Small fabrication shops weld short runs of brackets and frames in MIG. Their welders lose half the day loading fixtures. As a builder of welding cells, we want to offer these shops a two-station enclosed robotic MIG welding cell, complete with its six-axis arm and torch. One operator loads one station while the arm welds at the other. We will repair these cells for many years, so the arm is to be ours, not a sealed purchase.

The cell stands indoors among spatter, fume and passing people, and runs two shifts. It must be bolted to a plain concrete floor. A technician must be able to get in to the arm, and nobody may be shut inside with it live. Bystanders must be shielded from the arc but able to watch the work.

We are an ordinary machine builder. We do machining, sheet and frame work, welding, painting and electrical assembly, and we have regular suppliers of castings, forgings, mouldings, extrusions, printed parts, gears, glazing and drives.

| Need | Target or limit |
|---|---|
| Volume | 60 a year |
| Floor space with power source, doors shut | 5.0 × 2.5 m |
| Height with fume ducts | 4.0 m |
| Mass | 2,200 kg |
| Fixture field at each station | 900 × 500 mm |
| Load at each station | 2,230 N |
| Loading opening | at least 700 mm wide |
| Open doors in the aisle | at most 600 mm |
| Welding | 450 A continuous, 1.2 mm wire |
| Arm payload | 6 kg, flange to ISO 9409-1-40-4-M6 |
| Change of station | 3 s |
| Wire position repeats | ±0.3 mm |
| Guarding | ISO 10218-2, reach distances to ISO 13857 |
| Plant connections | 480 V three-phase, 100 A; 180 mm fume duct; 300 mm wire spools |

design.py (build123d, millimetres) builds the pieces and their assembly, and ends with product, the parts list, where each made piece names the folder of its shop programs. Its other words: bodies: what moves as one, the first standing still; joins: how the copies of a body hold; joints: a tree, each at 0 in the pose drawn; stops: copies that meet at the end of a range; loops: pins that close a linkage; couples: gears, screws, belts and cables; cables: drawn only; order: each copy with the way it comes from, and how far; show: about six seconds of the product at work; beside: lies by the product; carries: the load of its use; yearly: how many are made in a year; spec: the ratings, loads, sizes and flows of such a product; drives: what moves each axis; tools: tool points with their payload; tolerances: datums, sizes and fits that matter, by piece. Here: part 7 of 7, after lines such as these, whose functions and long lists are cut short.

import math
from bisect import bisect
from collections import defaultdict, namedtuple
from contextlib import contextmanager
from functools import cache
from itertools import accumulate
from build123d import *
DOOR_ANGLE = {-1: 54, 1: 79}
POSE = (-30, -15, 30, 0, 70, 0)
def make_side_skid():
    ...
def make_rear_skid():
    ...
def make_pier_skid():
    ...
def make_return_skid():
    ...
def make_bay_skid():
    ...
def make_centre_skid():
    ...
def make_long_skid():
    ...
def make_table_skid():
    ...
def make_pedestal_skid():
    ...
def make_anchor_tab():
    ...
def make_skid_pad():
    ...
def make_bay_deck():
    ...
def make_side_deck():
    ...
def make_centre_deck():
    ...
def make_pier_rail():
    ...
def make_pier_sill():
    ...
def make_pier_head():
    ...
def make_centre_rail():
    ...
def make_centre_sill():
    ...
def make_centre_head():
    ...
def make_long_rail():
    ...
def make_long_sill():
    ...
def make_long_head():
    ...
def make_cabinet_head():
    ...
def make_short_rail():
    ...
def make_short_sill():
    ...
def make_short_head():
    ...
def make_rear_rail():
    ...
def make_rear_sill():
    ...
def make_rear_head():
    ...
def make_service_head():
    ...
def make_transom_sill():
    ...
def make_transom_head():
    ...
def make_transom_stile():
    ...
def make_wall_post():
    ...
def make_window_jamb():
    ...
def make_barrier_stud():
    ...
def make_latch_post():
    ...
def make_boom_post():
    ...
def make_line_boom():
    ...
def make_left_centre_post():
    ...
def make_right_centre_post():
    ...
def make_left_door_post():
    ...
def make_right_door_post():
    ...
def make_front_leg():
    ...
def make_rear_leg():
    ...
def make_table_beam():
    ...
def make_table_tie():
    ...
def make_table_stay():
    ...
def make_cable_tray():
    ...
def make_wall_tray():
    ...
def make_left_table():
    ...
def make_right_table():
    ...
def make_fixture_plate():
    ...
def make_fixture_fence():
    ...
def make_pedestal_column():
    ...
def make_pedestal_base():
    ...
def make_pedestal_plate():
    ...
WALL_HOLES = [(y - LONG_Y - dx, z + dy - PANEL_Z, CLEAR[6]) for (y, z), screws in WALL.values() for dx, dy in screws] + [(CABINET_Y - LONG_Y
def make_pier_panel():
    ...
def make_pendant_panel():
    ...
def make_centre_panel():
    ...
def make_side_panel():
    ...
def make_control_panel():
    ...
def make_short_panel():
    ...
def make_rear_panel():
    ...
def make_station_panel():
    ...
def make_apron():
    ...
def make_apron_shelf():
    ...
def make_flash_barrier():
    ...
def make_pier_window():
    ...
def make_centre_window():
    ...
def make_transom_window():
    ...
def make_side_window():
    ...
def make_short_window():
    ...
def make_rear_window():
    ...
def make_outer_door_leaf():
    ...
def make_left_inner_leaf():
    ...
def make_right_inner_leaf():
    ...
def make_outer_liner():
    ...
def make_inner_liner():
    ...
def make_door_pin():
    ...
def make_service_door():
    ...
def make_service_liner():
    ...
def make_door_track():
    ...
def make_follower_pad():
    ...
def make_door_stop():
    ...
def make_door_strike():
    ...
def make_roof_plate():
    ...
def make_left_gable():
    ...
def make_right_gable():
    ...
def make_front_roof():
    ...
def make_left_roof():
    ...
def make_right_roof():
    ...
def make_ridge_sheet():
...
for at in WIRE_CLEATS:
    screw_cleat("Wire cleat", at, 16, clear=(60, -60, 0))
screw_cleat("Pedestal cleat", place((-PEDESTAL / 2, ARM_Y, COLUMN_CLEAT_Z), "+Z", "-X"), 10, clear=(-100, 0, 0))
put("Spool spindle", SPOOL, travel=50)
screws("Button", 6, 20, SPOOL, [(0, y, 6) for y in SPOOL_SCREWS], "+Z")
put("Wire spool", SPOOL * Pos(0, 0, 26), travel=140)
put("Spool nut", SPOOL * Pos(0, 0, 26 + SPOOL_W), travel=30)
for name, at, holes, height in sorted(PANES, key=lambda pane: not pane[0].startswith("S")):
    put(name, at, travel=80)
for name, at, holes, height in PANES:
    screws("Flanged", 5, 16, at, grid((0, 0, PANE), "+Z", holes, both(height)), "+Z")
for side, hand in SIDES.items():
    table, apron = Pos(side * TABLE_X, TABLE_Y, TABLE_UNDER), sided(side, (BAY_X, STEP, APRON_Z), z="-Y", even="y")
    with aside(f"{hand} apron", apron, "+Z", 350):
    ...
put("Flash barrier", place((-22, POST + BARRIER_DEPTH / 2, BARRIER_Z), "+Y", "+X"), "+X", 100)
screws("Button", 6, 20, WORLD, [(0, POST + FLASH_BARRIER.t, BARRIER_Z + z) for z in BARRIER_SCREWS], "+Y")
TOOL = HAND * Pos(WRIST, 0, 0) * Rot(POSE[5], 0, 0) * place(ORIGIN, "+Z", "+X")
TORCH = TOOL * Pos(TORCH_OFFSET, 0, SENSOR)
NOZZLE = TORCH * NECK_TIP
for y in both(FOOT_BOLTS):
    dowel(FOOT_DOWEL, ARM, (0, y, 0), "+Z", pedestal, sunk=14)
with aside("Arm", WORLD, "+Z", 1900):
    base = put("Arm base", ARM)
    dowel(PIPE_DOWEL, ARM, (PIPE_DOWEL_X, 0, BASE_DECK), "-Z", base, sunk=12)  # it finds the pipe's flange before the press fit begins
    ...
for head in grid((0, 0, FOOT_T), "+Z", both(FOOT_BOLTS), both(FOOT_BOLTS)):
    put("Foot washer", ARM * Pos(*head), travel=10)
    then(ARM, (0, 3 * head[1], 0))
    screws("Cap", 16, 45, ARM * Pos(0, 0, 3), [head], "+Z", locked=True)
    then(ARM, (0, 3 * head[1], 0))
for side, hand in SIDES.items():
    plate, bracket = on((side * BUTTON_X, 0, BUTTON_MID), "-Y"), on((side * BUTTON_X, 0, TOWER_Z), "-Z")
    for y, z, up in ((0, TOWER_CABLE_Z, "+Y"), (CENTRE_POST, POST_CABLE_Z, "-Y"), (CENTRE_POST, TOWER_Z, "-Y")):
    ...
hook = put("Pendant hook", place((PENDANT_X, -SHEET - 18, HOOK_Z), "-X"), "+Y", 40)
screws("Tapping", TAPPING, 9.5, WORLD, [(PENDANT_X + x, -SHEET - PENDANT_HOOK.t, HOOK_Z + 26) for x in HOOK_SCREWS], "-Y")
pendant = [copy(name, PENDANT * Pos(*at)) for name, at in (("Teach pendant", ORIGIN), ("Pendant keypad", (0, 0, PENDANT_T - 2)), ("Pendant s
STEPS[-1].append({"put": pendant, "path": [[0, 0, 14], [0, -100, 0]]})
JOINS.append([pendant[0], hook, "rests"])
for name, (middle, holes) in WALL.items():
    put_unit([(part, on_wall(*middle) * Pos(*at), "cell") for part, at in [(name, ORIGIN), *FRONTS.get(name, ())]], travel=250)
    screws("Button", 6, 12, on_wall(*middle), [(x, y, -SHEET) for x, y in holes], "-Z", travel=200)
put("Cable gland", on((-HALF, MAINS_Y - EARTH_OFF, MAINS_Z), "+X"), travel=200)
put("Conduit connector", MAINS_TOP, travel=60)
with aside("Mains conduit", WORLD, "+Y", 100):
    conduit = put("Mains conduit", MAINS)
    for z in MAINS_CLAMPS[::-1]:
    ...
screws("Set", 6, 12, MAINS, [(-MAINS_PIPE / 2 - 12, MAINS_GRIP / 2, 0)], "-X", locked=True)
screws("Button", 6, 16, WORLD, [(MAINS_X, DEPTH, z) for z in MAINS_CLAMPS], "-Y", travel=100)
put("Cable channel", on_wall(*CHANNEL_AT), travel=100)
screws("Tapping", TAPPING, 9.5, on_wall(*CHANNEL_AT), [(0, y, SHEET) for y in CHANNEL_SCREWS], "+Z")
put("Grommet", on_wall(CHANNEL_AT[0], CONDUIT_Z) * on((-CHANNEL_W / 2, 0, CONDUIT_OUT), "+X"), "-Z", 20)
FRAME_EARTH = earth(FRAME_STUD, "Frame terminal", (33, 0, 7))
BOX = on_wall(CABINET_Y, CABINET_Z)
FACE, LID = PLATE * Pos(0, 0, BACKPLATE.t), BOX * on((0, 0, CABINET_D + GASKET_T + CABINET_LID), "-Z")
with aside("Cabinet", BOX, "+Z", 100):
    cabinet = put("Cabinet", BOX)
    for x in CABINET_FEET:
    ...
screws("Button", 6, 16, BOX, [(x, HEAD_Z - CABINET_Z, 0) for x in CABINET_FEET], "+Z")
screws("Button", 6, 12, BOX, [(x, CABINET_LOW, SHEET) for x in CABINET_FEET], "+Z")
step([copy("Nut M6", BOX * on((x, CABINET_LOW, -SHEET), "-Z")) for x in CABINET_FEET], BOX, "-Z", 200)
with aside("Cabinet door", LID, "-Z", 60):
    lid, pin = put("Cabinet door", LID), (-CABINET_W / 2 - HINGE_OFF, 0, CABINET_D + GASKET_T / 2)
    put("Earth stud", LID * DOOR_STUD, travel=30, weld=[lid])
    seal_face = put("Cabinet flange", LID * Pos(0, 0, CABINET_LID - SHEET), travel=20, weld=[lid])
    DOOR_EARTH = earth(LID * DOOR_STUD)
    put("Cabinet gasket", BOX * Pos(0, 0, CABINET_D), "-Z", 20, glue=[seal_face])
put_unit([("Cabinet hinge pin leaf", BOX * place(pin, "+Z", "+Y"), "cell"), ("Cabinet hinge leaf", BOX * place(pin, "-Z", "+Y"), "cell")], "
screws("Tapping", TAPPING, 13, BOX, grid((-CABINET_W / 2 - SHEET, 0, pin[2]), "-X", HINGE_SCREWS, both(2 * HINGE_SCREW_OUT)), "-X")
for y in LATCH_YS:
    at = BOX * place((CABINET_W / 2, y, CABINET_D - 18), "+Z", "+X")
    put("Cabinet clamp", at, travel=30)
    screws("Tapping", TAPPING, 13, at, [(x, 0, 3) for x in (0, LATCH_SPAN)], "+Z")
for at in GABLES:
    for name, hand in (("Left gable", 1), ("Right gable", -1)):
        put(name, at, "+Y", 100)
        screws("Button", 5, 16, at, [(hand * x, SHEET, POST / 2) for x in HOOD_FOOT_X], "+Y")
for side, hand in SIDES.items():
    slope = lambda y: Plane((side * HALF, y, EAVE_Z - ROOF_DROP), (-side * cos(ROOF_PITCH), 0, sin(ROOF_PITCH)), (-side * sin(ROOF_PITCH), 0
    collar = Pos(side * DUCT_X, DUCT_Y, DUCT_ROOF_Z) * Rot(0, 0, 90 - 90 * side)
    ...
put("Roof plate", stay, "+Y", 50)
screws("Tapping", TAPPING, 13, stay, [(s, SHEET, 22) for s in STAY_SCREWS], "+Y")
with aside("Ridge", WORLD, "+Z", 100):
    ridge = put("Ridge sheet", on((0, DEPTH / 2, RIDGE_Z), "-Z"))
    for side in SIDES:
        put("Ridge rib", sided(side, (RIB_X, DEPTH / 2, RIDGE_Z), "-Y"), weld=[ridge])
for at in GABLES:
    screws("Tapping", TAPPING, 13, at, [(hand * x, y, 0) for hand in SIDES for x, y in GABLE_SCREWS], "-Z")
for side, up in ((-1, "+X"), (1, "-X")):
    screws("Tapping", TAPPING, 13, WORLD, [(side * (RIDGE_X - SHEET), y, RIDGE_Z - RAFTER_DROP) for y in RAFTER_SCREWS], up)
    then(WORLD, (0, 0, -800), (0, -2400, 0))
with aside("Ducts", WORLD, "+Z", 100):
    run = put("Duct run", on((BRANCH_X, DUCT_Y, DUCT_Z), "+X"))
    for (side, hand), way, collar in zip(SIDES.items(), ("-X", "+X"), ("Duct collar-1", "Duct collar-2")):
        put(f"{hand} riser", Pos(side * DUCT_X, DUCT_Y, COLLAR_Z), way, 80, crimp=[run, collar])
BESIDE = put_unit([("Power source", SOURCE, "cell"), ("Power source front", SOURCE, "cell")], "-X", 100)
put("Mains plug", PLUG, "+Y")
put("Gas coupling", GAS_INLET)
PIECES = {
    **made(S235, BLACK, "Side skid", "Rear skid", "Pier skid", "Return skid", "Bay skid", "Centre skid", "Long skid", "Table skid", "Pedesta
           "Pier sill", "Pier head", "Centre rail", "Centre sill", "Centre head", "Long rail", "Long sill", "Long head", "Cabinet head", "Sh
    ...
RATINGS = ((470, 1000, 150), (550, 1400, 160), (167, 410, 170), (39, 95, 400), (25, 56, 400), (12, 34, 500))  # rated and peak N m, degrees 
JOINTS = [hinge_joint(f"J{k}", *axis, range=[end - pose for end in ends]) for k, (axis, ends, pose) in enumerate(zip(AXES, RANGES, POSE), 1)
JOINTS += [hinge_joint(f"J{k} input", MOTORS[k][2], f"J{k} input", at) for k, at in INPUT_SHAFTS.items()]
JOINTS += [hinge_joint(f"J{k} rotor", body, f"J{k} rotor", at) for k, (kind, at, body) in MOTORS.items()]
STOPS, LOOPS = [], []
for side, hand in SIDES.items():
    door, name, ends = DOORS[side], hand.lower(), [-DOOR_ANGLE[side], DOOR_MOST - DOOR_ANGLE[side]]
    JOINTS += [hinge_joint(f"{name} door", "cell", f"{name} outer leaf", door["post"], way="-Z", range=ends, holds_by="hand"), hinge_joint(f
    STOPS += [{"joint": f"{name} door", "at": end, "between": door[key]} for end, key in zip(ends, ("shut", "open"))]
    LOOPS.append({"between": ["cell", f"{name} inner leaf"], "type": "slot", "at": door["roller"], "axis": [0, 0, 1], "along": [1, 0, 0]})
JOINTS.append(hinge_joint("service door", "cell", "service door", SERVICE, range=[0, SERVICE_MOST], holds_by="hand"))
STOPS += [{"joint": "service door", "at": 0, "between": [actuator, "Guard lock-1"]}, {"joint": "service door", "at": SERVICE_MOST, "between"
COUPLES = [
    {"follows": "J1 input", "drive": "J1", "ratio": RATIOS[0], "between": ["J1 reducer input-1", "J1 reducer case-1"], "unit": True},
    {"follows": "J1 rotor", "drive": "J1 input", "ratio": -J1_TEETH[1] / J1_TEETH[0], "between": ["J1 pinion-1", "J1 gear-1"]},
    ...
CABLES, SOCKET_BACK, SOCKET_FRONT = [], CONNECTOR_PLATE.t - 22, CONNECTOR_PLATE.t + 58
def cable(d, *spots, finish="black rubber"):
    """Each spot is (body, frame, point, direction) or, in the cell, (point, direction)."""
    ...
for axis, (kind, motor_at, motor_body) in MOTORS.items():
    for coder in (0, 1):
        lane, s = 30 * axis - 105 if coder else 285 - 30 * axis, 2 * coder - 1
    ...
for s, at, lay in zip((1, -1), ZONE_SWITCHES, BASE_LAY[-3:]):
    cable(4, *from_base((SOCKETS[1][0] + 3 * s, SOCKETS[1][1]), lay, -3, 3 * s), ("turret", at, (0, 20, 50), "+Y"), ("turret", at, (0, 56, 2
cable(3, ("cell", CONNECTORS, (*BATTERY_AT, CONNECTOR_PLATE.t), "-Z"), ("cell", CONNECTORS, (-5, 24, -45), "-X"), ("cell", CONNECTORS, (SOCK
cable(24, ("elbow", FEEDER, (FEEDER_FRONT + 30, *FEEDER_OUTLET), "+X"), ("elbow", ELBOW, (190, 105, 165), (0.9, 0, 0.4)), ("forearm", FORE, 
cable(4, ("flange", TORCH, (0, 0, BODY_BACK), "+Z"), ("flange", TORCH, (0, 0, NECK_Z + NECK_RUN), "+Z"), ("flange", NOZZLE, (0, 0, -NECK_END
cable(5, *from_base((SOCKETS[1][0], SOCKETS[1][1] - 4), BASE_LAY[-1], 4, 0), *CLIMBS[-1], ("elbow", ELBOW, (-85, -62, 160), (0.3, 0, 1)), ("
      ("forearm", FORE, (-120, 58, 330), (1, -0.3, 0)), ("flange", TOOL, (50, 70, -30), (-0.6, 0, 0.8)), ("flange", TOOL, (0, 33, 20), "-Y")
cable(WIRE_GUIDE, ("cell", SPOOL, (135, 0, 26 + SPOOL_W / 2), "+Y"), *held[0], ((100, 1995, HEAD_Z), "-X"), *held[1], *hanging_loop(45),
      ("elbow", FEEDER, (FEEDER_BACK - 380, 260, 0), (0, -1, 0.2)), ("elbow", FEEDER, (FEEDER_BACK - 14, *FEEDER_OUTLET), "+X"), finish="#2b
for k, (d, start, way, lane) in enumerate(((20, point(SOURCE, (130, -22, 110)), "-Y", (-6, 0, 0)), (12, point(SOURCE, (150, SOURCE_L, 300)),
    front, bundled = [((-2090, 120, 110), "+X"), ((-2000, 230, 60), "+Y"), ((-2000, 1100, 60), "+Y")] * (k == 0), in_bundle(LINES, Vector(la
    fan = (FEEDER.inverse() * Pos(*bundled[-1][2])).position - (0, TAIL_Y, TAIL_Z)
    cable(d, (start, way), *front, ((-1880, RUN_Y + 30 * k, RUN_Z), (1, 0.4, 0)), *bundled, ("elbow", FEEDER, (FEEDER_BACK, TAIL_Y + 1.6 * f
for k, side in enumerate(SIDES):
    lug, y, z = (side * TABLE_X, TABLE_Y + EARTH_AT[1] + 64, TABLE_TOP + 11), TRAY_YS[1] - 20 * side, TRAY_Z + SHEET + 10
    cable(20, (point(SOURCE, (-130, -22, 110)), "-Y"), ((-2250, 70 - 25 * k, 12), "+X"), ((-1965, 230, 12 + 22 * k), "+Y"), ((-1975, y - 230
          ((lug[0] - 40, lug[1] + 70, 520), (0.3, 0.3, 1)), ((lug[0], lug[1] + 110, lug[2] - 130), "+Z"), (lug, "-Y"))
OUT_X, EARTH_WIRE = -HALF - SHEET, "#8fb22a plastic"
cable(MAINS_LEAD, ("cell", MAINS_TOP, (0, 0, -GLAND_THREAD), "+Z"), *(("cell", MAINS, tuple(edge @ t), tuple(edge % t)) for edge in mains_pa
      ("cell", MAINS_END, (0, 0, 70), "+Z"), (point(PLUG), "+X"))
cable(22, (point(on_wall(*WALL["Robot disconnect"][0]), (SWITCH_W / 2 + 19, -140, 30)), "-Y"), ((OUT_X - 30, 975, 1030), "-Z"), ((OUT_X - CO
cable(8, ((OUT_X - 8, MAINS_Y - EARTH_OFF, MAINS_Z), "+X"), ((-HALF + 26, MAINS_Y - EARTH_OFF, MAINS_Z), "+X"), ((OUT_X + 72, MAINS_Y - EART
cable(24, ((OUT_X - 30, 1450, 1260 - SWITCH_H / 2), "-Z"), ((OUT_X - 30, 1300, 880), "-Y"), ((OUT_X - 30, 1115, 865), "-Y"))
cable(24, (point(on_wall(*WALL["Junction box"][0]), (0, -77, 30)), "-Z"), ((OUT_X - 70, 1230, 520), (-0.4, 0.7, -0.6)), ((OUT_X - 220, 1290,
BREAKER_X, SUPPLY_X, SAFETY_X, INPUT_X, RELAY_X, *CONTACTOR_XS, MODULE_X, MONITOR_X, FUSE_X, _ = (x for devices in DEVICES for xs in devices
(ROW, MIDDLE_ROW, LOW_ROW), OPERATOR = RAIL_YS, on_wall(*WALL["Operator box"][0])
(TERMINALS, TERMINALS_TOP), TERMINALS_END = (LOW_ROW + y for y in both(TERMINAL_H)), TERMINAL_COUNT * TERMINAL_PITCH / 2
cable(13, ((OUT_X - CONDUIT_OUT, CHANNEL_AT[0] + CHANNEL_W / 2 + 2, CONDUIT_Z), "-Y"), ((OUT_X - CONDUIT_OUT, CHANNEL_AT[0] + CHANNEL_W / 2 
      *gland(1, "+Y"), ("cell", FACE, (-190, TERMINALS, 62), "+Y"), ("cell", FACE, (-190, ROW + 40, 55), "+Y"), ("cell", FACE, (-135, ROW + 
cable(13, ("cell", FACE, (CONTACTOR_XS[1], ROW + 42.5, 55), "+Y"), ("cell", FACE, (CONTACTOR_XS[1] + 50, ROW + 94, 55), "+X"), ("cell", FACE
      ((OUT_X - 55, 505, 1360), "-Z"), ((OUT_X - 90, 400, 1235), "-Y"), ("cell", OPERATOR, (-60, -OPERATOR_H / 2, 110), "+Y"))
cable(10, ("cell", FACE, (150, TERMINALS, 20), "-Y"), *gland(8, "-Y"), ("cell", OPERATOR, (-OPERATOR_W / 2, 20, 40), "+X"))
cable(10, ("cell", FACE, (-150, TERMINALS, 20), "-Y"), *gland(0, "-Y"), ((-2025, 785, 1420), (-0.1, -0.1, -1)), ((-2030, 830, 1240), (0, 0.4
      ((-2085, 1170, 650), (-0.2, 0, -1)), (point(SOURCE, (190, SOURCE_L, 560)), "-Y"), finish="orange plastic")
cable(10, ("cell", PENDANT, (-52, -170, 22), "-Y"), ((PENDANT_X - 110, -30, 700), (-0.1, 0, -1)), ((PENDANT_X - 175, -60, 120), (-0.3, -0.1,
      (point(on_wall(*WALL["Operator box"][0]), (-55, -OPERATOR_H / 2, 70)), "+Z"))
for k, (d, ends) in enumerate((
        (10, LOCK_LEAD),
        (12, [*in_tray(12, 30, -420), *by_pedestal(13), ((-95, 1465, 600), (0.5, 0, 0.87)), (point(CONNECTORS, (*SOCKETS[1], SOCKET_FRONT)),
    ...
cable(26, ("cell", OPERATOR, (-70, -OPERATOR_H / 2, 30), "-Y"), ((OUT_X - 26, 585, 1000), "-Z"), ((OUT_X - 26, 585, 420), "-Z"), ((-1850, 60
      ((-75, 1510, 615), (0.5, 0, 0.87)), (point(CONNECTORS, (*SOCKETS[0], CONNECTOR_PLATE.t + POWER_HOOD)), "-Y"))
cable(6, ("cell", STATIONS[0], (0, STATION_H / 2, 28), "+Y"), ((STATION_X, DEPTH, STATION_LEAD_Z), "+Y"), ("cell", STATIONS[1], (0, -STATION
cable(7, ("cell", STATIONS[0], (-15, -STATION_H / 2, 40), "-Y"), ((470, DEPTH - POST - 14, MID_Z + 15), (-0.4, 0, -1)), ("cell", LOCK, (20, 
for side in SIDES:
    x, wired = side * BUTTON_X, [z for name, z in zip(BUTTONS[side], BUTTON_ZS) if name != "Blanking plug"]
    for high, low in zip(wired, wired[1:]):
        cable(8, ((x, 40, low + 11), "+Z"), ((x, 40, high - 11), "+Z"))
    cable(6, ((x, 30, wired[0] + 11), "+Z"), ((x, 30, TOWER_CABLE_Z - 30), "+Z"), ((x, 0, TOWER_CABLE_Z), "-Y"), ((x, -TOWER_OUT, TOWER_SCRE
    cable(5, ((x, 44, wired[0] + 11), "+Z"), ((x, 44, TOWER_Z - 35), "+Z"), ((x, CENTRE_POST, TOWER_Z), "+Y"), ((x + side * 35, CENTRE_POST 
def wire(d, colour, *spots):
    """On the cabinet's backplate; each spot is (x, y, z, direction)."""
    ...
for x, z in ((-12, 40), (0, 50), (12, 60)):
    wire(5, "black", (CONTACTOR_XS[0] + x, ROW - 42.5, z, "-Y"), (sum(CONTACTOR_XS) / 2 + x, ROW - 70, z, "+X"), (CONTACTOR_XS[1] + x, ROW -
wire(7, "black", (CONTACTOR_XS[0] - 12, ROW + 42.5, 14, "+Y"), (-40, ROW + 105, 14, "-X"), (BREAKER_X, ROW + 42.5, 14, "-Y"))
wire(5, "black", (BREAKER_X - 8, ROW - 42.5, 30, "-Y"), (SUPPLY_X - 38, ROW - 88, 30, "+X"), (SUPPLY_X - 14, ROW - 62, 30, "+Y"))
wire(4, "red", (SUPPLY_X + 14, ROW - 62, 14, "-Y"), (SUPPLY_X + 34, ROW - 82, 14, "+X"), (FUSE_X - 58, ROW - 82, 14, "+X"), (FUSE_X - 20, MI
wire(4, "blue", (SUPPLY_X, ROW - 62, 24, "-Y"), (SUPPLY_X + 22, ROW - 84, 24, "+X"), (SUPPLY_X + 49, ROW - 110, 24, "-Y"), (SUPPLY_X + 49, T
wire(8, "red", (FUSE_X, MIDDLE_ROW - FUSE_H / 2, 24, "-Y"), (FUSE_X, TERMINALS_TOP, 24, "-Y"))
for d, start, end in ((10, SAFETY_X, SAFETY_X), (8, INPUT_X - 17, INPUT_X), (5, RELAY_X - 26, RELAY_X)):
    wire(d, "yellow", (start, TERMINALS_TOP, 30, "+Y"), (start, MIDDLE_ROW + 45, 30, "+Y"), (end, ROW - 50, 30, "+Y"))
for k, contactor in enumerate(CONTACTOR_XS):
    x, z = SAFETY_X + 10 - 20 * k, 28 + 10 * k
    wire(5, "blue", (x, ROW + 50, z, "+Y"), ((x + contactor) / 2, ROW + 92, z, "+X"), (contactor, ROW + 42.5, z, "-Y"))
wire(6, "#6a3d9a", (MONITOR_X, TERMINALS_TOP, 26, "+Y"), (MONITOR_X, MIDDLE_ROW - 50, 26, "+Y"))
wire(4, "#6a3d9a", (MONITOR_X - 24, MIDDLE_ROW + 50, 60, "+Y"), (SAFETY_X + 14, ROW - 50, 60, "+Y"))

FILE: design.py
cable(4, ("cell", FACE, (TERMINALS_END, LOW_ROW, 20), "+X"), ("cell", FACE, (185, TERMINALS - 30, 8), "-Y"), ("cell", FACE, (150, -280, 6), (-0.7, -0.7, -0.2)), CABINET_EARTH, finish=EARTH_WIRE)
cable(4, ("cell", FACE, (-TERMINALS_END, LOW_ROW, 24), "-X"), ("cell", BOX, (-215, -130, 70), (-0.1, -0.6, 0.8)), ("cell", BOX, (-215, -190, 120), (-0.2, 0, 1)), DOOR_EARTH, finish=EARTH_WIRE)
# the fieldbus module's inputs, bus, supply and outputs, and the interface board's inputs, supply and lamp lines
for x, d, colour in ((-39, 6, "grey"), (-13, 5, "#6a3d9a"), (13, 5, "blue"), (39, 6, "grey")):
    wire(d, colour, (MODULE_X + x, TERMINALS_TOP, 26, "+Y"), (MODULE_X + x, MIDDLE_ROW - 50, 26, "+Y"))
BOARD_TOP, BOARD_LOW, MOUTH_Z = BOARD_Y + BOARD_H / 2 - 2, BOARD_Y - BOARD_H / 2 + 2, 8 + BOARD_T + 4
for x, d, colour in ((10, 6, "grey"), (-28.5, 2.5, "red"), (-33.5, 2.5, "blue")):
    wire(d, colour, (x, TERMINALS, MOUTH_Z, "-Y"), (x, BOARD_TOP, MOUTH_Z, "-Y"))
for k, x in enumerate((24, -12)):
    wire(5, "grey", (x, BOARD_LOW, MOUTH_Z, "-Y"), (50, BOARD_LOW - 26 - 10 * k, 12, "+X"), (76 + 10 * k, BOARD_LOW, 12, "+Y"), (76 + 10 * k, TERMINALS, 12, "+Y"))

SEAM = {"above": (46.9, 3.8, 55.4, -50.7, -31.8, -23.2), "start": (39.3, 21.6, 47, -60.4, -36.6, -31.2), "early": (42.9, 24.1, 42.8, -58.1, -34.5, -29.9), "middle": (46.2, 26.6, 38.3, -56.5, -32.3, -28.2),
        "late": (49.1, 29.4, 33.4, -55.6, -30, -26.2), "end": (51.7, 32.3, 28.2, -55.5, -27.7, -23.6), "away": (55.5, 9.4, 40.8, -52.6, -22, -13.8)}
TAUGHT = {"home": (0, -45, 10, 0, 60, 0), **{f"{hand.lower()} {name}": (side * a, b, c, side * d, e, side * f) for side, hand in SIDES.items() for name, (a, b, c, d, e, f) in SEAM.items()}}
WELD = ("early", "middle", "late", "end")


def go(name, seconds, steady=False, **doors):
    move = {f"J{k}": round(to - pose, 1) for k, (to, pose) in enumerate(zip(TAUGHT[name], POSE), 1)}
    move.update({f"{hand.lower()} door": doors[hand.lower()] - DOOR_ANGLE[side] for side, hand in SIDES.items() if hand.lower() in doors})
    return {"move": move, "seconds": seconds, "steady": steady}


if __name__ == "__main__":
    assembly = Compound(children=[
        *[at * make_rear_skid() for at in PLACES["Rear skid"]],  # Rear skid
        *[at * make_centre_skid() for at in PLACES["Centre skid"]],  # Centre skid
        *[at * make_side_skid() for at in PLACES["Side skid"]],  # Side skid
        *[at * make_long_skid() for at in PLACES["Long skid"]],  # Long skid
        *[at * make_pier_skid() for at in PLACES["Pier skid"]],  # Pier skid
        *[at * make_return_skid() for at in PLACES["Return skid"]],  # Return skid
        *[at * make_bay_skid() for at in PLACES["Bay skid"]],  # Bay skid
        *[at * make_table_skid() for at in PLACES["Table skid"]],  # Table skid
        *[at * make_anchor_tab() for at in PLACES["Anchor tab"]],  # Anchor tab
        *[at * make_skid_pad() for at in PLACES["Skid pad"]],  # Skid pad
        *[at * make_bay_deck() for at in PLACES["Bay deck"]],  # Bay deck
        *[at * make_side_deck() for at in PLACES["Side deck"]],  # Side deck
        *[at * make_front_leg() for at in PLACES["Front leg"]],  # Front leg
        *[at * make_rear_leg() for at in PLACES["Rear leg"]],  # Rear leg
        *[at * make_table_beam() for at in PLACES["Table beam"]],  # Table beam
        *[at * make_table_tie() for at in PLACES["Table tie"]],  # Table tie
        *[at * make_pedestal_skid() for at in PLACES["Pedestal skid"]],  # Pedestal skid
        *[at * make_centre_deck() for at in PLACES["Centre deck"]],  # Centre deck
        *[at * make_wall_tray() for at in PLACES["Wall tray"]],  # Wall tray
        *[at * make_cable_tray() for at in PLACES["Cable tray"]],  # Cable tray
        *[at * make_pedestal_base() for at in PLACES["Pedestal base"]],  # Pedestal base
        *[at * make_pedestal_column() for at in PLACES["Pedestal column"]],  # Pedestal column
        *[at * make_pedestal_plate() for at in PLACES["Pedestal plate"]],  # Pedestal plate
        *[at * make_wall_post() for at in PLACES["Wall post"]],  # Wall post
        *[at * make_boom_post() for at in PLACES["Boom post"]],  # Boom post
        *[at * make_left_door_post() for at in PLACES["Left door post"]],  # Left door post
        *[at * make_left_centre_post() for at in PLACES["Left centre post"]],  # Left centre post
        *[at * make_table_stay() for at in PLACES["Table stay"]],  # Table stay
        *[at * make_pier_rail() for at in PLACES["Pier rail"]],  # Pier rail
        *[at * make_pier_sill() for at in PLACES["Pier sill"]],  # Pier sill
        *[at * make_pier_head() for at in PLACES["Pier head"]],  # Pier head
        *[at * make_pendant_panel() for at in PLACES["Pendant panel"]],  # Pendant panel
        *[at * make_window_jamb() for at in PLACES["Window jamb"]],  # Window jamb
        *[at * make_long_rail() for at in PLACES["Long rail"]],  # Long rail
        *[at * make_long_sill() for at in PLACES["Long sill"]],  # Long sill
        *[at * make_cabinet_head() for at in PLACES["Cabinet head"]],  # Cabinet head
        *[at * make_control_panel() for at in PLACES["Control panel"]],  # Control panel
        *[at * make_short_rail() for at in PLACES["Short rail"]],  # Short rail
        *[at * make_short_sill() for at in PLACES["Short sill"]],  # Short sill
        *[at * make_short_head() for at in PLACES["Short head"]],  # Short head
        *[at * make_short_panel() for at in PLACES["Short panel"]],  # Short panel
        *[at * make_rear_rail() for at in PLACES["Rear rail"]],  # Rear rail
        *[at * make_rear_sill() for at in PLACES["Rear sill"]],  # Rear sill
        *[at * make_rear_head() for at in PLACES["Rear head"]],  # Rear head
        *[at * make_rear_panel() for at in PLACES["Rear panel"]],  # Rear panel
        *[at * make_latch_post() for at in PLACES["Latch post"]],  # Latch post
        *[at * make_right_door_post() for at in PLACES["Right door post"]],  # Right door post
        *[at * make_right_centre_post() for at in PLACES["Right centre post"]],  # Right centre post
        *[at * make_pier_panel() for at in PLACES["Pier panel"]],  # Pier panel
        *[at * make_long_head() for at in PLACES["Long head"]],  # Long head
        *[at * make_side_panel() for at in PLACES["Side panel"]],  # Side panel
        *[at * make_station_panel() for at in PLACES["Station panel"]],  # Station panel
        *[at * make_centre_rail() for at in PLACES["Centre rail"]],  # Centre rail
        *[at * make_centre_sill() for at in PLACES["Centre sill"]],  # Centre sill
        *[at * make_centre_head() for at in PLACES["Centre head"]],  # Centre head
        *[at * make_centre_panel() for at in PLACES["Centre panel"]],  # Centre panel
        *[at * make_barrier_stud() for at in PLACES["Barrier stud"]],  # Barrier stud
        *[at * make_service_head() for at in PLACES["Service head"]],  # Service head
        *[at * make_line_boom() for at in PLACES["Line boom"]],  # Line boom
        *[at * make_earth_stud() for at in PLACES["Earth stud"]],  # Earth stud
        *[at * make_outer_door_leaf() for at in PLACES["Outer door leaf"]],  # Outer door leaf
        *[at * make_outer_liner() for at in PLACES["Outer liner"]],  # Outer liner
        *[at * make_door_strike() for at in PLACES["Door strike"]],  # Door strike
        *[at * make_door_hinge_pin_leaf() for at in PLACES["Door hinge pin leaf"]],  # Door hinge pin leaf
        *[at * make_door_hinge_leaf() for at in PLACES["Door hinge leaf"]],  # Door hinge leaf
        *[at * make_left_inner_leaf() for at in PLACES["Left inner leaf"]],  # Left inner leaf
        *[at * make_follower_pad() for at in PLACES["Follower pad"]],  # Follower pad
        *[at * make_inner_liner() for at in PLACES["Inner liner"]],  # Inner liner
        *[at * make_right_inner_leaf() for at in PLACES["Right inner leaf"]],  # Right inner leaf
        *[at * make_service_door() for at in PLACES["Service door"]],  # Service door
        *[at * make_service_liner() for at in PLACES["Service liner"]],  # Service liner
        *[at * make_service_hinge_pin_leaf() for at in PLACES["Service hinge pin leaf"]],  # Service hinge pin leaf
        *[at * make_service_hinge_leaf() for at in PLACES["Service hinge leaf"]],  # Service hinge leaf
        *[at * make_rivet_nut_m6() for at in PLACES["Rivet nut M6"]],  # Rivet nut M6
        *[at * make_rivet_nut_m5() for at in PLACES["Rivet nut M5"]],  # Rivet nut M5
        *[at * make_door_handle() for at in PLACES["Door handle"]],  # Door handle
        *[at * make_button_screw(6, 12) for at in PLACES["Button screw M6x12"]],  # Button screw M6x12
        *[at * make_door_follower() for at in PLACES["Door follower"]],  # Door follower
        *[at * make_follower_washer() for at in PLACES["Follower washer"]],  # Follower washer
        *[at * make_nut() for at in PLACES["Nut M6"]],  # Nut M6
        *[at * make_door_pin() for at in PLACES["Door pin"]],  # Door pin
        *[at * make_door_tag() for at in PLACES["Door tag"]],  # Door tag
        *[at * make_button_screw(4, 10) for at in PLACES["Button screw M4x10 with thread lock"]],  # Button screw M4x10 with thread lock
        *[at * make_transom_sill() for at in PLACES["Transom sill"]],  # Transom sill
        *[at * make_transom_stile() for at in PLACES["Transom stile"]],  # Transom stile
        *[at * make_transom_sleeve() for at in PLACES["Transom sleeve"]],  # Transom sleeve
        *[at * make_transom_head() for at in PLACES["Transom head"]],  # Transom head
        *[at * make_door_track() for at in PLACES["Door track"]],  # Door track
        *[at * make_door_stop() for at in PLACES["Door stop"]],  # Door stop
        *[at * make_door_catch() for at in PLACES["Door catch"]],  # Door catch
        *[at * make_cap_screw(3, 8) for at in PLACES["Cap screw M3x8"]],  # Cap screw M3x8
        *[at * make_door_switch() for at in PLACES["Door switch"]],  # Door switch
        *[at * make_cap_screw(4, 25) for at in PLACES["Cap screw M4x25"]],  # Cap screw M4x25
        *[at * make_shim() for at in PLACES["Shim"]],  # Shim
        *[at * make_cap_screw(6, 70) for at in PLACES["Cap screw M6x70"]],  # Cap screw M6x70
        *[at * make_guard_actuator() for at in PLACES["Guard actuator"]],  # Guard actuator
        *[at * make_button_screw(5, 10) for at in PLACES["Button screw M5x10 with thread lock"]],  # Button screw M5x10 with thread lock
        *[at * make_guard_lock() for at in PLACES["Guard lock"]],  # Guard lock
        *[at * make_guard_release() for at in PLACES["Guard release"]],  # Guard release
        *[at * make_cap_screw(5, 40) for at in PLACES["Cap screw M5x40"]],  # Cap screw M5x40
        *[at * make_post_grommet() for at in PLACES["Post grommet"]],  # Post grommet
        *[at * make_grommet() for at in PLACES["Grommet"]],  # Grommet
        *[at * make_service_station() for at in PLACES["Service station"]],  # Service station
        *[at * make_station_stop() for at in PLACES["Station stop"]],  # Station stop
        *[at * make_station_reset() for at in PLACES["Station reset"]],  # Station reset
        *[at * make_line_cleat() for at in PLACES["Line cleat"]],  # Line cleat
        *[at * make_button_screw(5, 16) for at in PLACES["Button screw M5x16"]],  # Button screw M5x16
        *[at * make_wire_cleat() for at in PLACES["Wire cleat"]],  # Wire cleat
        *[at * make_pedestal_cleat() for at in PLACES["Pedestal cleat"]],  # Pedestal cleat
        *[at * make_button_screw(5, 10) for at in PLACES["Button screw M5x10"]],  # Button screw M5x10
        *[at * make_spool_spindle() for at in PLACES["Spool spindle"]],  # Spool spindle
        *[at * make_button_screw(6, 20) for at in PLACES["Button screw M6x20"]],  # Button screw M6x20
        *[at * make_wire_spool() for at in PLACES["Wire spool"]],  # Wire spool
        *[at * make_spool_nut() for at in PLACES["Spool nut"]],  # Spool nut
        *[at * make_side_window() for at in PLACES["Side window"]],  # Side window
        *[at * make_short_window() for at in PLACES["Short window"]],  # Short window
        *[at * make_pier_window() for at in PLACES["Pier window"]],  # Pier window
        *[at * make_rear_window() for at in PLACES["Rear window"]],  # Rear window

        *[at * make_centre_window() for at in PLACES["Centre window"]],  # Centre window
        *[at * make_transom_window() for at in PLACES["Transom window"]],  # Transom window
        *[at * make_flanged_screw(5, 16) for at in PLACES["Flanged screw M5x16"]],  # Flanged screw M5x16
        *[at * make_apron() for at in PLACES["Apron"]],  # Apron
        *[at * make_apron_shelf() for at in PLACES["Apron shelf"]],  # Apron shelf
        *[at * make_button_screw(6, 16) for at in PLACES["Button screw M6x16"]],  # Button screw M6x16
        *[at * make_left_table() for at in PLACES["Left table"]],  # Left table
        *[at * make_countersunk_screw(6, 30) for at in PLACES["Countersunk screw M6x30"]],  # Countersunk screw M6x30
        *[at * make_earth_lug() for at in PLACES["Earth lug"]],  # Earth lug
        *[at * make_cap_screw(12, 16) for at in PLACES["Cap screw M12x16"]],  # Cap screw M12x16
        *[at * make_fixture_plate() for at in PLACES["Fixture plate"]],  # Fixture plate
        *[at * make_dowel(10, 24) for at in PLACES["Dowel 10x24"]],  # Dowel 10x24
        *[at * make_dowel(6, 20) for at in PLACES["Dowel 6x20"]],  # Dowel 6x20
        *[at * make_cap_screw(12, 25) for at in PLACES["Cap screw M12x25"]],  # Cap screw M12x25
        *[at * make_fixture_fence() for at in PLACES["Fixture fence"]],  # Fixture fence
        *[at * make_cap_screw(6, 20) for at in PLACES["Cap screw M6x20"]],  # Cap screw M6x20
        *[at * make_workpiece() for at in PLACES["Workpiece"]],  # Workpiece
        *[at * make_toggle_clamp() for at in PLACES["Toggle clamp"]],  # Toggle clamp
        *[at * make_right_table() for at in PLACES["Right table"]],  # Right table
        *[at * make_flash_barrier() for at in PLACES["Flash barrier"]],  # Flash barrier
        *[at * make_arm_base() for at in PLACES["Arm base"]],  # Arm base
        *[at * make_dowel(4, 30) for at in PLACES["Dowel 4x30"]],  # Dowel 4x30
        *[at * make_dowel(8, 20) for at in PLACES["Dowel 8x20"]],  # Dowel 8x20
        *[at * make_j1_pipe() for at in PLACES["J1 pipe"]],  # J1 pipe
        *[at * make_harness_clamp() for at in PLACES["Harness clamp"]],  # Harness clamp
        *[at * make_cap_screw(6, 25) for at in PLACES["Cap screw M6x25 with thread lock"]],  # Cap screw M6x25 with thread lock
        *[at * make_stop_pin() for at in PLACES["Stop pin"]],  # Stop pin
        *[at * make_stop_sleeve() for at in PLACES["Stop sleeve"]],  # Stop sleeve
        *[at * make_o_ring(90) for at in PLACES["O-ring 90x2"]],  # O-ring 90x2
        *[at * make_connector_plate() for at in PLACES["Connector plate"]],  # Connector plate
        *[at * make_base_socket() for at in PLACES["Base socket"]],  # Base socket
        *[at * make_socket_nut() for at in PLACES["Socket nut"]],  # Socket nut
        *[at * make_power_socket() for at in PLACES["Power socket"]],  # Power socket
        *[at * make_button_screw(4, 8) for at in PLACES["Button screw M4x8"]],  # Button screw M4x8
        *[at * make_battery_box() for at in PLACES["Battery box"]],  # Battery box
        *[at * make_cap_screw(5, 12) for at in PLACES["Cap screw M5x12"]],  # Cap screw M5x12
        *[at * make_turret() for at in PLACES["Turret"]],  # Turret
        *[at * make_j1_seal() for at in PLACES["J1 seal"]],  # J1 seal
        *[at * make_o_ring(183) for at in PLACES["O-ring 183x2"]],  # O-ring 183x2
        *[at * make_o_ring(111) for at in PLACES["O-ring 111x2"]],  # O-ring 111x2
        *[at * make_o_ring(191) for at in PLACES["O-ring 191x2"]],  # O-ring 191x2
        *[at * make_j1_reducer_case() for at in PLACES["J1 reducer case"]],  # J1 reducer case
        *[at * make_j1_reducer_output() for at in PLACES["J1 reducer output"]],  # J1 reducer output
        *[at * make_j1_reducer_input() for at in PLACES["J1 reducer input"]],  # J1 reducer input
        *[at * make_j1_gear() for at in PLACES["J1 gear"]],  # J1 gear
        *[at * make_cap_screw(5, 25) for at in PLACES["Cap screw M5x25 with thread lock"]],  # Cap screw M5x25 with thread lock
        *[at * make_cap_screw(10, 40) for at in PLACES["Cap screw M10x40 with thread lock"]],  # Cap screw M10x40 with thread lock
        *[at * make_j1_motor() for at in PLACES["J1 motor"]],  # J1 motor
        *[at * make_j1_rotor() for at in PLACES["J1 rotor"]],  # J1 rotor
        *[at * make_j1_pulse_coder() for at in PLACES["J1 pulse coder"]],  # J1 pulse coder
        *[at * make_j1_pinion() for at in PLACES["J1 pinion"]],  # J1 pinion
        *[at * make_set_screw(5, 6) for at in PLACES["Set screw M5x6 with thread lock"]],  # Set screw M5x6 with thread lock
        *[at * make_cap_screw(8, 25) for at in PLACES["Cap screw M8x25 with thread lock"]],  # Cap screw M8x25 with thread lock
        *[at * make_grease_nipple() for at in PLACES["Grease nipple"]],  # Grease nipple
        *[at * make_grease_plug() for at in PLACES["Grease plug"]],  # Grease plug
        *[at * make_zone_switch() for at in PLACES["Zone switch"]],  # Zone switch
        *[at * make_cap_screw(3, 18) for at in PLACES["Cap screw M3x18 with thread lock"]],  # Cap screw M3x18 with thread lock
        *[at * make_loom_clamp() for at in PLACES["Loom clamp"]],  # Loom clamp
        *[at * make_cap_screw(5, 12) for at in PLACES["Cap screw M5x12 with thread lock"]],  # Cap screw M5x12 with thread lock
        *[at * make_j2_reducer_case() for at in PLACES["J2 reducer case"]],  # J2 reducer case
        *[at * make_j2_reducer_output() for at in PLACES["J2 reducer output"]],  # J2 reducer output
        *[at * make_cap_screw(8, 30) for at in PLACES["Cap screw M8x30 with thread lock"]],  # Cap screw M8x30 with thread lock
        *[at * make_j2_motor() for at in PLACES["J2 motor"]],  # J2 motor
        *[at * make_j2_rotor() for at in PLACES["J2 rotor"]],  # J2 rotor
        *[at * make_j2_pulse_coder() for at in PLACES["J2 pulse coder"]],  # J2 pulse coder
        *[at * make_j2_input_gear() for at in PLACES["J2 input gear"]],  # J2 input gear
        *[at * make_set_screw(5, 8) for at in PLACES["Set screw M5x8 with thread lock"]],  # Set screw M5x8 with thread lock
        *[at * make_cap_screw(10, 35) for at in PLACES["Cap screw M10x35 with thread lock"]],  # Cap screw M10x35 with thread lock
        *[at * make_lower_arm() for at in PLACES["Lower arm"]],  # Lower arm
        *[at * make_core_plug() for at in PLACES["Core plug"]],  # Core plug
        *[at * make_harness_sleeve() for at in PLACES["Harness sleeve"]],  # Harness sleeve
        *[at * make_dowel(6, 16) for at in PLACES["Dowel 6x16"]],  # Dowel 6x16
        *[at * make_stop_dog() for at in PLACES["Stop dog"]],  # Stop dog
        *[at * make_cap_screw(12, 45) for at in PLACES["Cap screw M12x45 with thread lock"]],  # Cap screw M12x45 with thread lock
        *[at * make_elbow_housing() for at in PLACES["Elbow housing"]],  # Elbow housing
        *[at * make_j4_tube() for at in PLACES["J4 tube"]],  # J4 tube
        *[at * make_o_ring(119) for at in PLACES["O-ring 119x2"]],  # O-ring 119x2
        *[at * make_o_ring(81) for at in PLACES["O-ring 81x2"]],  # O-ring 81x2
        *[at * make_o_ring(89) for at in PLACES["O-ring 89x2"]],  # O-ring 89x2
        *[at * make_o_ring(51) for at in PLACES["O-ring 51x2"]],  # O-ring 51x2
        *[at * make_dowel(4, 12) for at in PLACES["Dowel 4x12"]],  # Dowel 4x12
        *[at * make_j3_reducer_case() for at in PLACES["J3 reducer case"]],  # J3 reducer case
        *[at * make_j3_reducer_output() for at in PLACES["J3 reducer output"]],  # J3 reducer output
        *[at * make_j3_motor() for at in PLACES["J3 motor"]],  # J3 motor
        *[at * make_j3_rotor() for at in PLACES["J3 rotor"]],  # J3 rotor
        *[at * make_j3_pulse_coder() for at in PLACES["J3 pulse coder"]],  # J3 pulse coder
        *[at * make_j3_input_gear() for at in PLACES["J3 input gear"]],  # J3 input gear
        *[at * make_set_screw(4, 6) for at in PLACES["Set screw M4x6 with thread lock"]],  # Set screw M4x6 with thread lock
        *[at * make_cap_screw(6, 20) for at in PLACES["Cap screw M6x20 with thread lock"]],  # Cap screw M6x20 with thread lock
        *[at * make_j4_reducer_case() for at in PLACES["J4 reducer case"]],  # J4 reducer case
        *[at * make_j4_reducer_output() for at in PLACES["J4 reducer output"]],  # J4 reducer output
        *[at * make_j4_reducer_input() for at in PLACES["J4 reducer input"]],  # J4 reducer input
        *[at * make_j4_gear() for at in PLACES["J4 gear"]],  # J4 gear
        *[at * make_cap_screw(3, 14) for at in PLACES["Cap screw M3x14 with thread lock"]],  # Cap screw M3x14 with thread lock
        *[at * make_cap_screw(4, 16) for at in PLACES["Cap screw M4x16 with thread lock"]],  # Cap screw M4x16 with thread lock
        *[at * make_j4_motor() for at in PLACES["J4 motor"]],  # J4 motor
        *[at * make_j4_rotor() for at in PLACES["J4 rotor"]],  # J4 rotor
        *[at * make_j4_pulse_coder() for at in PLACES["J4 pulse coder"]],  # J4 pulse coder
        *[at * make_j4_pinion() for at in PLACES["J4 pinion"]],  # J4 pinion
        *[at * make_cap_screw(5, 16) for at in PLACES["Cap screw M5x16 with thread lock"]],  # Cap screw M5x16 with thread lock
        *[at * make_forearm_hub() for at in PLACES["Forearm hub"]],  # Forearm hub
        *[at * make_j4_seal() for at in PLACES["J4 seal"]],  # J4 seal
        *[at * make_o_ring(42) for at in PLACES["O-ring 42x2"]],  # O-ring 42x2
        *[at * make_cap_screw(5, 20) for at in PLACES["Cap screw M5x20 with thread lock"]],  # Cap screw M5x20 with thread lock
        *[at * make_cap_screw(8, 35) for at in PLACES["Cap screw M8x35 with thread lock"]],  # Cap screw M8x35 with thread lock
        *[at * make_shoulder_cover() for at in PLACES["Shoulder cover"]],  # Shoulder cover
        *[at * make_elbow_cover() for at in PLACES["Elbow cover"]],  # Elbow cover
        *[at * make_harness_grommet() for at in PLACES["Harness grommet"]],  # Harness grommet
        *[at * make_forearm() for at in PLACES["Forearm"]],  # Forearm
        *[at * make_wrist_housing() for at in PLACES["Wrist housing"]],  # Wrist housing
        *[at * make_j5_reducer_case() for at in PLACES["J5 reducer case"]],  # J5 reducer case
        *[at * make_j5_reducer_output() for at in PLACES["J5 reducer output"]],  # J5 reducer output
        *[at * make_j5_reducer_input() for at in PLACES["J5 reducer input"]],  # J5 reducer input
        *[at * make_wrist_stub() for at in PLACES["Wrist stub"]],  # Wrist stub
        *[at * make_wrist_bearing_inner_ring() for at in PLACES["Wrist bearing inner ring"]],  # Wrist bearing inner ring
        *[at * make_wrist_bearing_outer_ring() for at in PLACES["Wrist bearing outer ring"]],  # Wrist bearing outer ring
        *[at * make_j6_motor() for at in PLACES["J6 motor"]],  # J6 motor
        *[at * make_j6_rotor() for at in PLACES["J6 rotor"]],  # J6 rotor
        *[at * make_j6_pulse_coder() for at in PLACES["J6 pulse coder"]],  # J6 pulse coder
        *[at * make_j6_input_gear() for at in PLACES["J6 input gear"]],  # J6 input gear
        *[at * make_set_screw(3, 4) for at in PLACES["Set screw M3x4 with thread lock"]],  # Set screw M3x4 with thread lock
        *[at * make_cap_screw(4, 12) for at in PLACES["Cap screw M4x12 with thread lock"]],  # Cap screw M4x12 with thread lock
        *[at * make_j6_reducer_case() for at in PLACES["J6 reducer case"]],  # J6 reducer case
        *[at * make_j6_reducer_output() for at in PLACES["J6 reducer output"]],  # J6 reducer output
        *[at * make_cap_screw(3, 12) for at in PLACES["Cap screw M3x12 with thread lock"]],  # Cap screw M3x12 with thread lock
        *[at * make_tool_flange() for at in PLACES["Tool flange"]],  # Tool flange
        *[at * make_flange_dowel() for at in PLACES["Flange dowel"]],  # Flange dowel
        *[at * make_wrist_cap() for at in PLACES["Wrist cap"]],  # Wrist cap
        *[at * make_cap_screw(4, 12) for at in PLACES["Cap screw M4x12"]],  # Cap screw M4x12
        *[at * make_j5_motor() for at in PLACES["J5 motor"]],  # J5 motor
        *[at * make_j5_rotor() for at in PLACES["J5 rotor"]],  # J5 rotor
        *[at * make_j5_pulse_coder() for at in PLACES["J5 pulse coder"]],  # J5 pulse coder
        *[at * make_motor_plate() for at in PLACES["Motor plate"]],  # Motor plate
        *[at * make_motor_pulley() for at in PLACES["Motor pulley"]],  # Motor pulley
        *[at * make_reducer_pulley() for at in PLACES["Reducer pulley"]],  # Reducer pulley
        *[at * make_j5_belt() for at in PLACES["J5 belt"]],  # J5 belt
        *[at * make_belt_cover() for at in PLACES["Belt cover"]],  # Belt cover
        *[at * make_cable_cover() for at in PLACES["Cable cover"]],  # Cable cover
        *[at * make_feeder_plate() for at in PLACES["Feeder plate"]],  # Feeder plate
        *[at * make_feeder_insulator() for at in PLACES["Feeder insulator"]],  # Feeder insulator
        *[at * make_insulating_bush() for at in PLACES["Insulating bush"]],  # Insulating bush
        *[at * make_feeder_washer() for at in PLACES["Feeder washer"]],  # Feeder washer
        *[at * make_wire_feeder() for at in PLACES["Wire feeder"]],  # Wire feeder
        *[at * make_cap_screw(8, 20) for at in PLACES["Cap screw M8x20 with thread lock"]],  # Cap screw M8x20 with thread lock
        *[at * make_shock_sensor() for at in PLACES["Shock sensor"]],  # Shock sensor
        *[at * make_torch_mount() for at in PLACES["Torch mount"]],  # Torch mount
        *[at * make_cap_screw(5, 30) for at in PLACES["Cap screw M5x30 with thread lock"]],  # Cap screw M5x30 with thread lock
        *[at * make_torch_housing() for at in PLACES["Torch housing"]],  # Torch housing
        *[at * make_torch_body() for at in PLACES["Torch body"]],  # Torch body
        *[at * make_neck_nut() for at in PLACES["Neck nut"]],  # Neck nut
        *[at * make_torch_neck() for at in PLACES["Torch neck"]],  # Torch neck
        *[at * make_neck_jacket() for at in PLACES["Neck jacket"]],  # Neck jacket
        *[at * make_set_screw(6, 12) for at in PLACES["Set screw M6x12 with thread lock"]],  # Set screw M6x12 with thread lock
        *[at * make_gas_diffuser() for at in PLACES["Gas diffuser"]],  # Gas diffuser
        *[at * make_contact_tip() for at in PLACES["Contact tip"]],  # Contact tip
        *[at * make_nozzle_insulator() for at in PLACES["Nozzle insulator"]],  # Nozzle insulator
        *[at * make_gas_nozzle() for at in PLACES["Gas nozzle"]],  # Gas nozzle
        *[at * make_foot_washer() for at in PLACES["Foot washer"]],  # Foot washer
        *[at * make_cap_screw(16, 45) for at in PLACES["Cap screw M16x45 with thread lock"]],  # Cap screw M16x45 with thread lock
        *[at * make_button_plate() for at in PLACES["Button plate"]],  # Button plate
        *[at * make_key_legend() for at in PLACES["Key legend"]],  # Key legend
        *[at * make_key_switch() for at in PLACES["Key switch"]],  # Key switch
        *[at * make_button_nut() for at in PLACES["Button nut"]],  # Button nut
        *[at * make_stop_legend() for at in PLACES["Stop legend"]],  # Stop legend
        *[at * make_stop_button() for at in PLACES["Stop button"]],  # Stop button
        *[at * make_blanking_plug() for at in PLACES["Blanking plug"]],  # Blanking plug
        *[at * make_selector_switch() for at in PLACES["Selector switch"]],  # Selector switch
        *[at * make_reset_bezel() for at in PLACES["Reset bezel"]],  # Reset bezel
        *[at * make_reset_button() for at in PLACES["Reset button"]],  # Reset button
        *[at * make_start_bezel() for at in PLACES["Start bezel"]],  # Start bezel
        *[at * make_start_button() for at in PLACES["Start button"]],  # Start button
        *[at * make_tower_bracket() for at in PLACES["Tower bracket"]],  # Tower bracket
        *[at * make_tower_base() for at in PLACES["Tower base"]],  # Tower base
        *[at * make_tower_lamp() for at in PLACES["Green lamp"]],  # Green lamp
        *[at * make_tower_lamp() for at in PLACES["Blue lamp"]],  # Blue lamp
        *[at * make_tower_lamp() for at in PLACES["Amber lamp"]],  # Amber lamp
        *[at * make_tower_lamp() for at in PLACES["Red lamp"]],  # Red lamp
        *[at * make_tower_cap() for at in PLACES["Tower cap"]],  # Tower cap
        *[at * make_button_screw(5, 12) for at in PLACES["Button screw M5x12"]],  # Button screw M5x12
        *[at * make_pendant_hook() for at in PLACES["Pendant hook"]],  # Pendant hook
        *[at * make_tapping_screw(9.5) for at in PLACES["Tapping screw 4.8x9.5"]],  # Tapping screw 4.8x9.5
        *[at * make_teach_pendant() for at in PLACES["Teach pendant"]],  # Teach pendant
        *[at * make_pendant_keypad() for at in PLACES["Pendant keypad"]],  # Pendant keypad
        *[at * make_pendant_screen() for at in PLACES["Pendant screen"]],  # Pendant screen
        *[at * make_pendant_stop() for at in PLACES["Pendant stop"]],  # Pendant stop
        *[at * make_wireway() for at in PLACES["Wireway"]],  # Wireway
        *[at * make_operator_box() for at in PLACES["Operator box"]],  # Operator box
        *[at * make_operator_panel() for at in PLACES["Operator panel"]],  # Operator panel
        *[at * make_operator_stop() for at in PLACES["Operator stop"]],  # Operator stop
        *[at * make_operator_breaker() for at in PLACES["Operator breaker"]],  # Operator breaker
        *[at * make_outlet_box() for at in PLACES["Outlet box"]],  # Outlet box
        *[at * make_robot_disconnect() for at in PLACES["Robot disconnect"]],  # Robot disconnect
        *[at * make_disconnect_handle() for at in PLACES["Robot disconnect handle"]],  # Robot disconnect handle
        *[at * make_welder_disconnect() for at in PLACES["Welder disconnect"]],  # Welder disconnect
        *[at * make_disconnect_handle() for at in PLACES["Welder disconnect handle"]],  # Welder disconnect handle
        *[at * make_junction_box() for at in PLACES["Junction box"]],  # Junction box
        *[at * make_cable_gland() for at in PLACES["Cable gland"]],  # Cable gland
        *[at * make_conduit_connector() for at in PLACES["Conduit connector"]],  # Conduit connector
        *[at * make_mains_conduit() for at in PLACES["Mains conduit"]],  # Mains conduit
        *[at * make_conduit_clamp() for at in PLACES["Conduit clamp"]],  # Conduit clamp
        *[at * make_conduit_coupler() for at in PLACES["Conduit coupler"]],  # Conduit coupler
        *[at * make_mains_gland() for at in PLACES["Mains gland"]],  # Mains gland
        *[at * make_cable_channel() for at in PLACES["Cable channel"]],  # Cable channel
        *[at * make_frame_terminal() for at in PLACES["Frame terminal"]],  # Frame terminal
        *[at * make_lock_washer() for at in PLACES["Lock washer"]],  # Lock washer
        *[at * make_cabinet() for at in PLACES["Cabinet"]],  # Cabinet
        *[at * make_cabinet_foot() for at in PLACES["Cabinet foot"]],  # Cabinet foot
        *[at * make_backplate_standoff() for at in PLACES["Backplate standoff"]],  # Backplate standoff
        *[at * make_cabinet_hasp() for at in PLACES["Cabinet hasp"]],  # Cabinet hasp
        *[at * make_cabinet_flange() for at in PLACES["Cabinet flange"]],  # Cabinet flange
        *[at * make_ring_terminal() for at in PLACES["Ring terminal"]],  # Ring terminal
        *[at * make_lock_nut() for at in PLACES["Lock nut"]],  # Lock nut
        *[at * make_backplate() for at in PLACES["Backplate"]],  # Backplate
        *[at * make_din_rail() for at in PLACES["Din rail"]],  # Din rail
        *[at * make_button_screw(4, 6) for at in PLACES["Button screw M4x6"]],  # Button screw M4x6
        *[at * make_circuit_breaker() for at in PLACES["Circuit breaker"]],  # Circuit breaker
        *[at * make_power_supply() for at in PLACES["Power supply"]],  # Power supply
        *[at * make_safety_controller() for at in PLACES["Safety controller"]],  # Safety controller
        *[at * make_safety_input_module() for at in PLACES["Safety input module"]],  # Safety input module
        *[at * make_safety_relay() for at in PLACES["Safety relay"]],  # Safety relay
        *[at * make_contactor() for at in PLACES["Contactor"]],  # Contactor
        *[at * make_io_module() for at in PLACES["Io module"]],  # Io module
        *[at * make_motion_monitor() for at in PLACES["Motion monitor"]],  # Motion monitor
        *[at * make_fuse_row() for at in PLACES["Fuse row"]],  # Fuse row
        *[at * make_terminal_row() for at in PLACES["Terminal row"]],  # Terminal row
        *[at * make_board_spacer() for at in PLACES["Board spacer"]],  # Board spacer
        *[at * make_interface_board() for at in PLACES["Interface board"]],  # Interface board
        *[at * make_cap_screw(3, 16) for at in PLACES["Cap screw M3x16"]],  # Cap screw M3x16
        *[at * make_cabinet_door() for at in PLACES["Cabinet door"]],  # Cabinet door
        *[at * make_cabinet_gasket() for at in PLACES["Cabinet gasket"]],  # Cabinet gasket
        *[at * make_cabinet_hinge_pin_leaf() for at in PLACES["Cabinet hinge pin leaf"]],  # Cabinet hinge pin leaf
        *[at * make_cabinet_hinge_leaf() for at in PLACES["Cabinet hinge leaf"]],  # Cabinet hinge leaf
        *[at * make_tapping_screw(13) for at in PLACES["Tapping screw 4.8x13"]],  # Tapping screw 4.8x13
        *[at * make_cabinet_clamp() for at in PLACES["Cabinet clamp"]],  # Cabinet clamp
        *[at * make_left_gable() for at in PLACES["Left gable"]],  # Left gable
        *[at * make_right_gable() for at in PLACES["Right gable"]],  # Right gable
        *[at * make_front_roof() for at in PLACES["Front roof"]],  # Front roof
        *[at * make_left_roof() for at in PLACES["Left roof"]],  # Left roof
        *[at * make_duct_collar() for at in PLACES["Duct collar"]],  # Duct collar
        *[at * make_right_roof() for at in PLACES["Right roof"]],  # Right roof
        *[at * make_roof_plate() for at in PLACES["Roof plate"]],  # Roof plate
        *[at * make_ridge_sheet() for at in PLACES["Ridge sheet"]],  # Ridge sheet
        *[at * make_ridge_rib() for at in PLACES["Ridge rib"]],  # Ridge rib
        *[at * make_duct_run() for at in PLACES["Duct run"]],  # Duct run
        *[at * make_left_riser() for at in PLACES["Left riser"]],  # Left riser
        *[at * make_right_riser() for at in PLACES["Right riser"]],  # Right riser

        *[at * make_power_source() for at in PLACES["Power source"]],  # Power source
        *[at * make_power_source_front() for at in PLACES["Power source front"]],  # Power source front
        *[at * make_mains_plug() for at in PLACES["Mains plug"]],  # Mains plug
        *[at * make_gas_coupling() for at in PLACES["Gas coupling"]],  # Gas coupling
    ])

product = {
    "name": "Two-station enclosed robotic MIG welding cell",
    "yearly": 60,
    "pieces": PIECES,
    "bodies": BODIES,
    "joins": JOINS,
    "joints": JOINTS,
    "stops": STOPS,
    "loops": LOOPS,
    "couples": COUPLES,
    "drives": [{"joint": f"J{k}", "by": [f"J{k} motor-1", f"J{k} rotor-1"], "rated": rated, "peak": peak, "speed": speed, "brake": True} for k, (rated, peak, speed) in enumerate(RATINGS, 1)],
    "tools": [{"on": "Tool flange-1", "at": point(TOOL), "payload_kg": 6}],
    "cables": CABLES,
    "order": STEPS[0],
    "show": [go("left above", 0.9, left=80), go("left start", 0.5), *(go(f"left {name}", 0.3, True) for name in WELD), go("left away", 0.4), go("home", 0.9, left=0, right=0),
             go("right above", 0.9), go("right start", 0.4, left=20), *(go(f"right {name}", 0.25, True, left=35 + 15 * k) for k, name in enumerate(WELD)), go("right away", 0.4)],
    "carries": [{"on": [f"{hand} table-1"], "newtons": 2230} for hand in SIDES.values()],
    "beside": BESIDE,
    "tolerances": {"together": [["Left table", "Fixture plate"], ["Right table", "Fixture plate"], ["Fixture plate", "Fixture fence"]]},
    "spec": {"grams": 1920000, "volts": 480, "mates": [["Tool flange-1", f"PCD {FLANGE_PCD}"]],
             "flows": [{"of": "shielding gas", "bar": 0.1, "in": point(TORCH, (0, 0, BODY_BACK + 4)), "out": point(NOZZLE, (6, 0, DIFFUSER_L + TIP_L - 3)), "bore": 2}]},
}
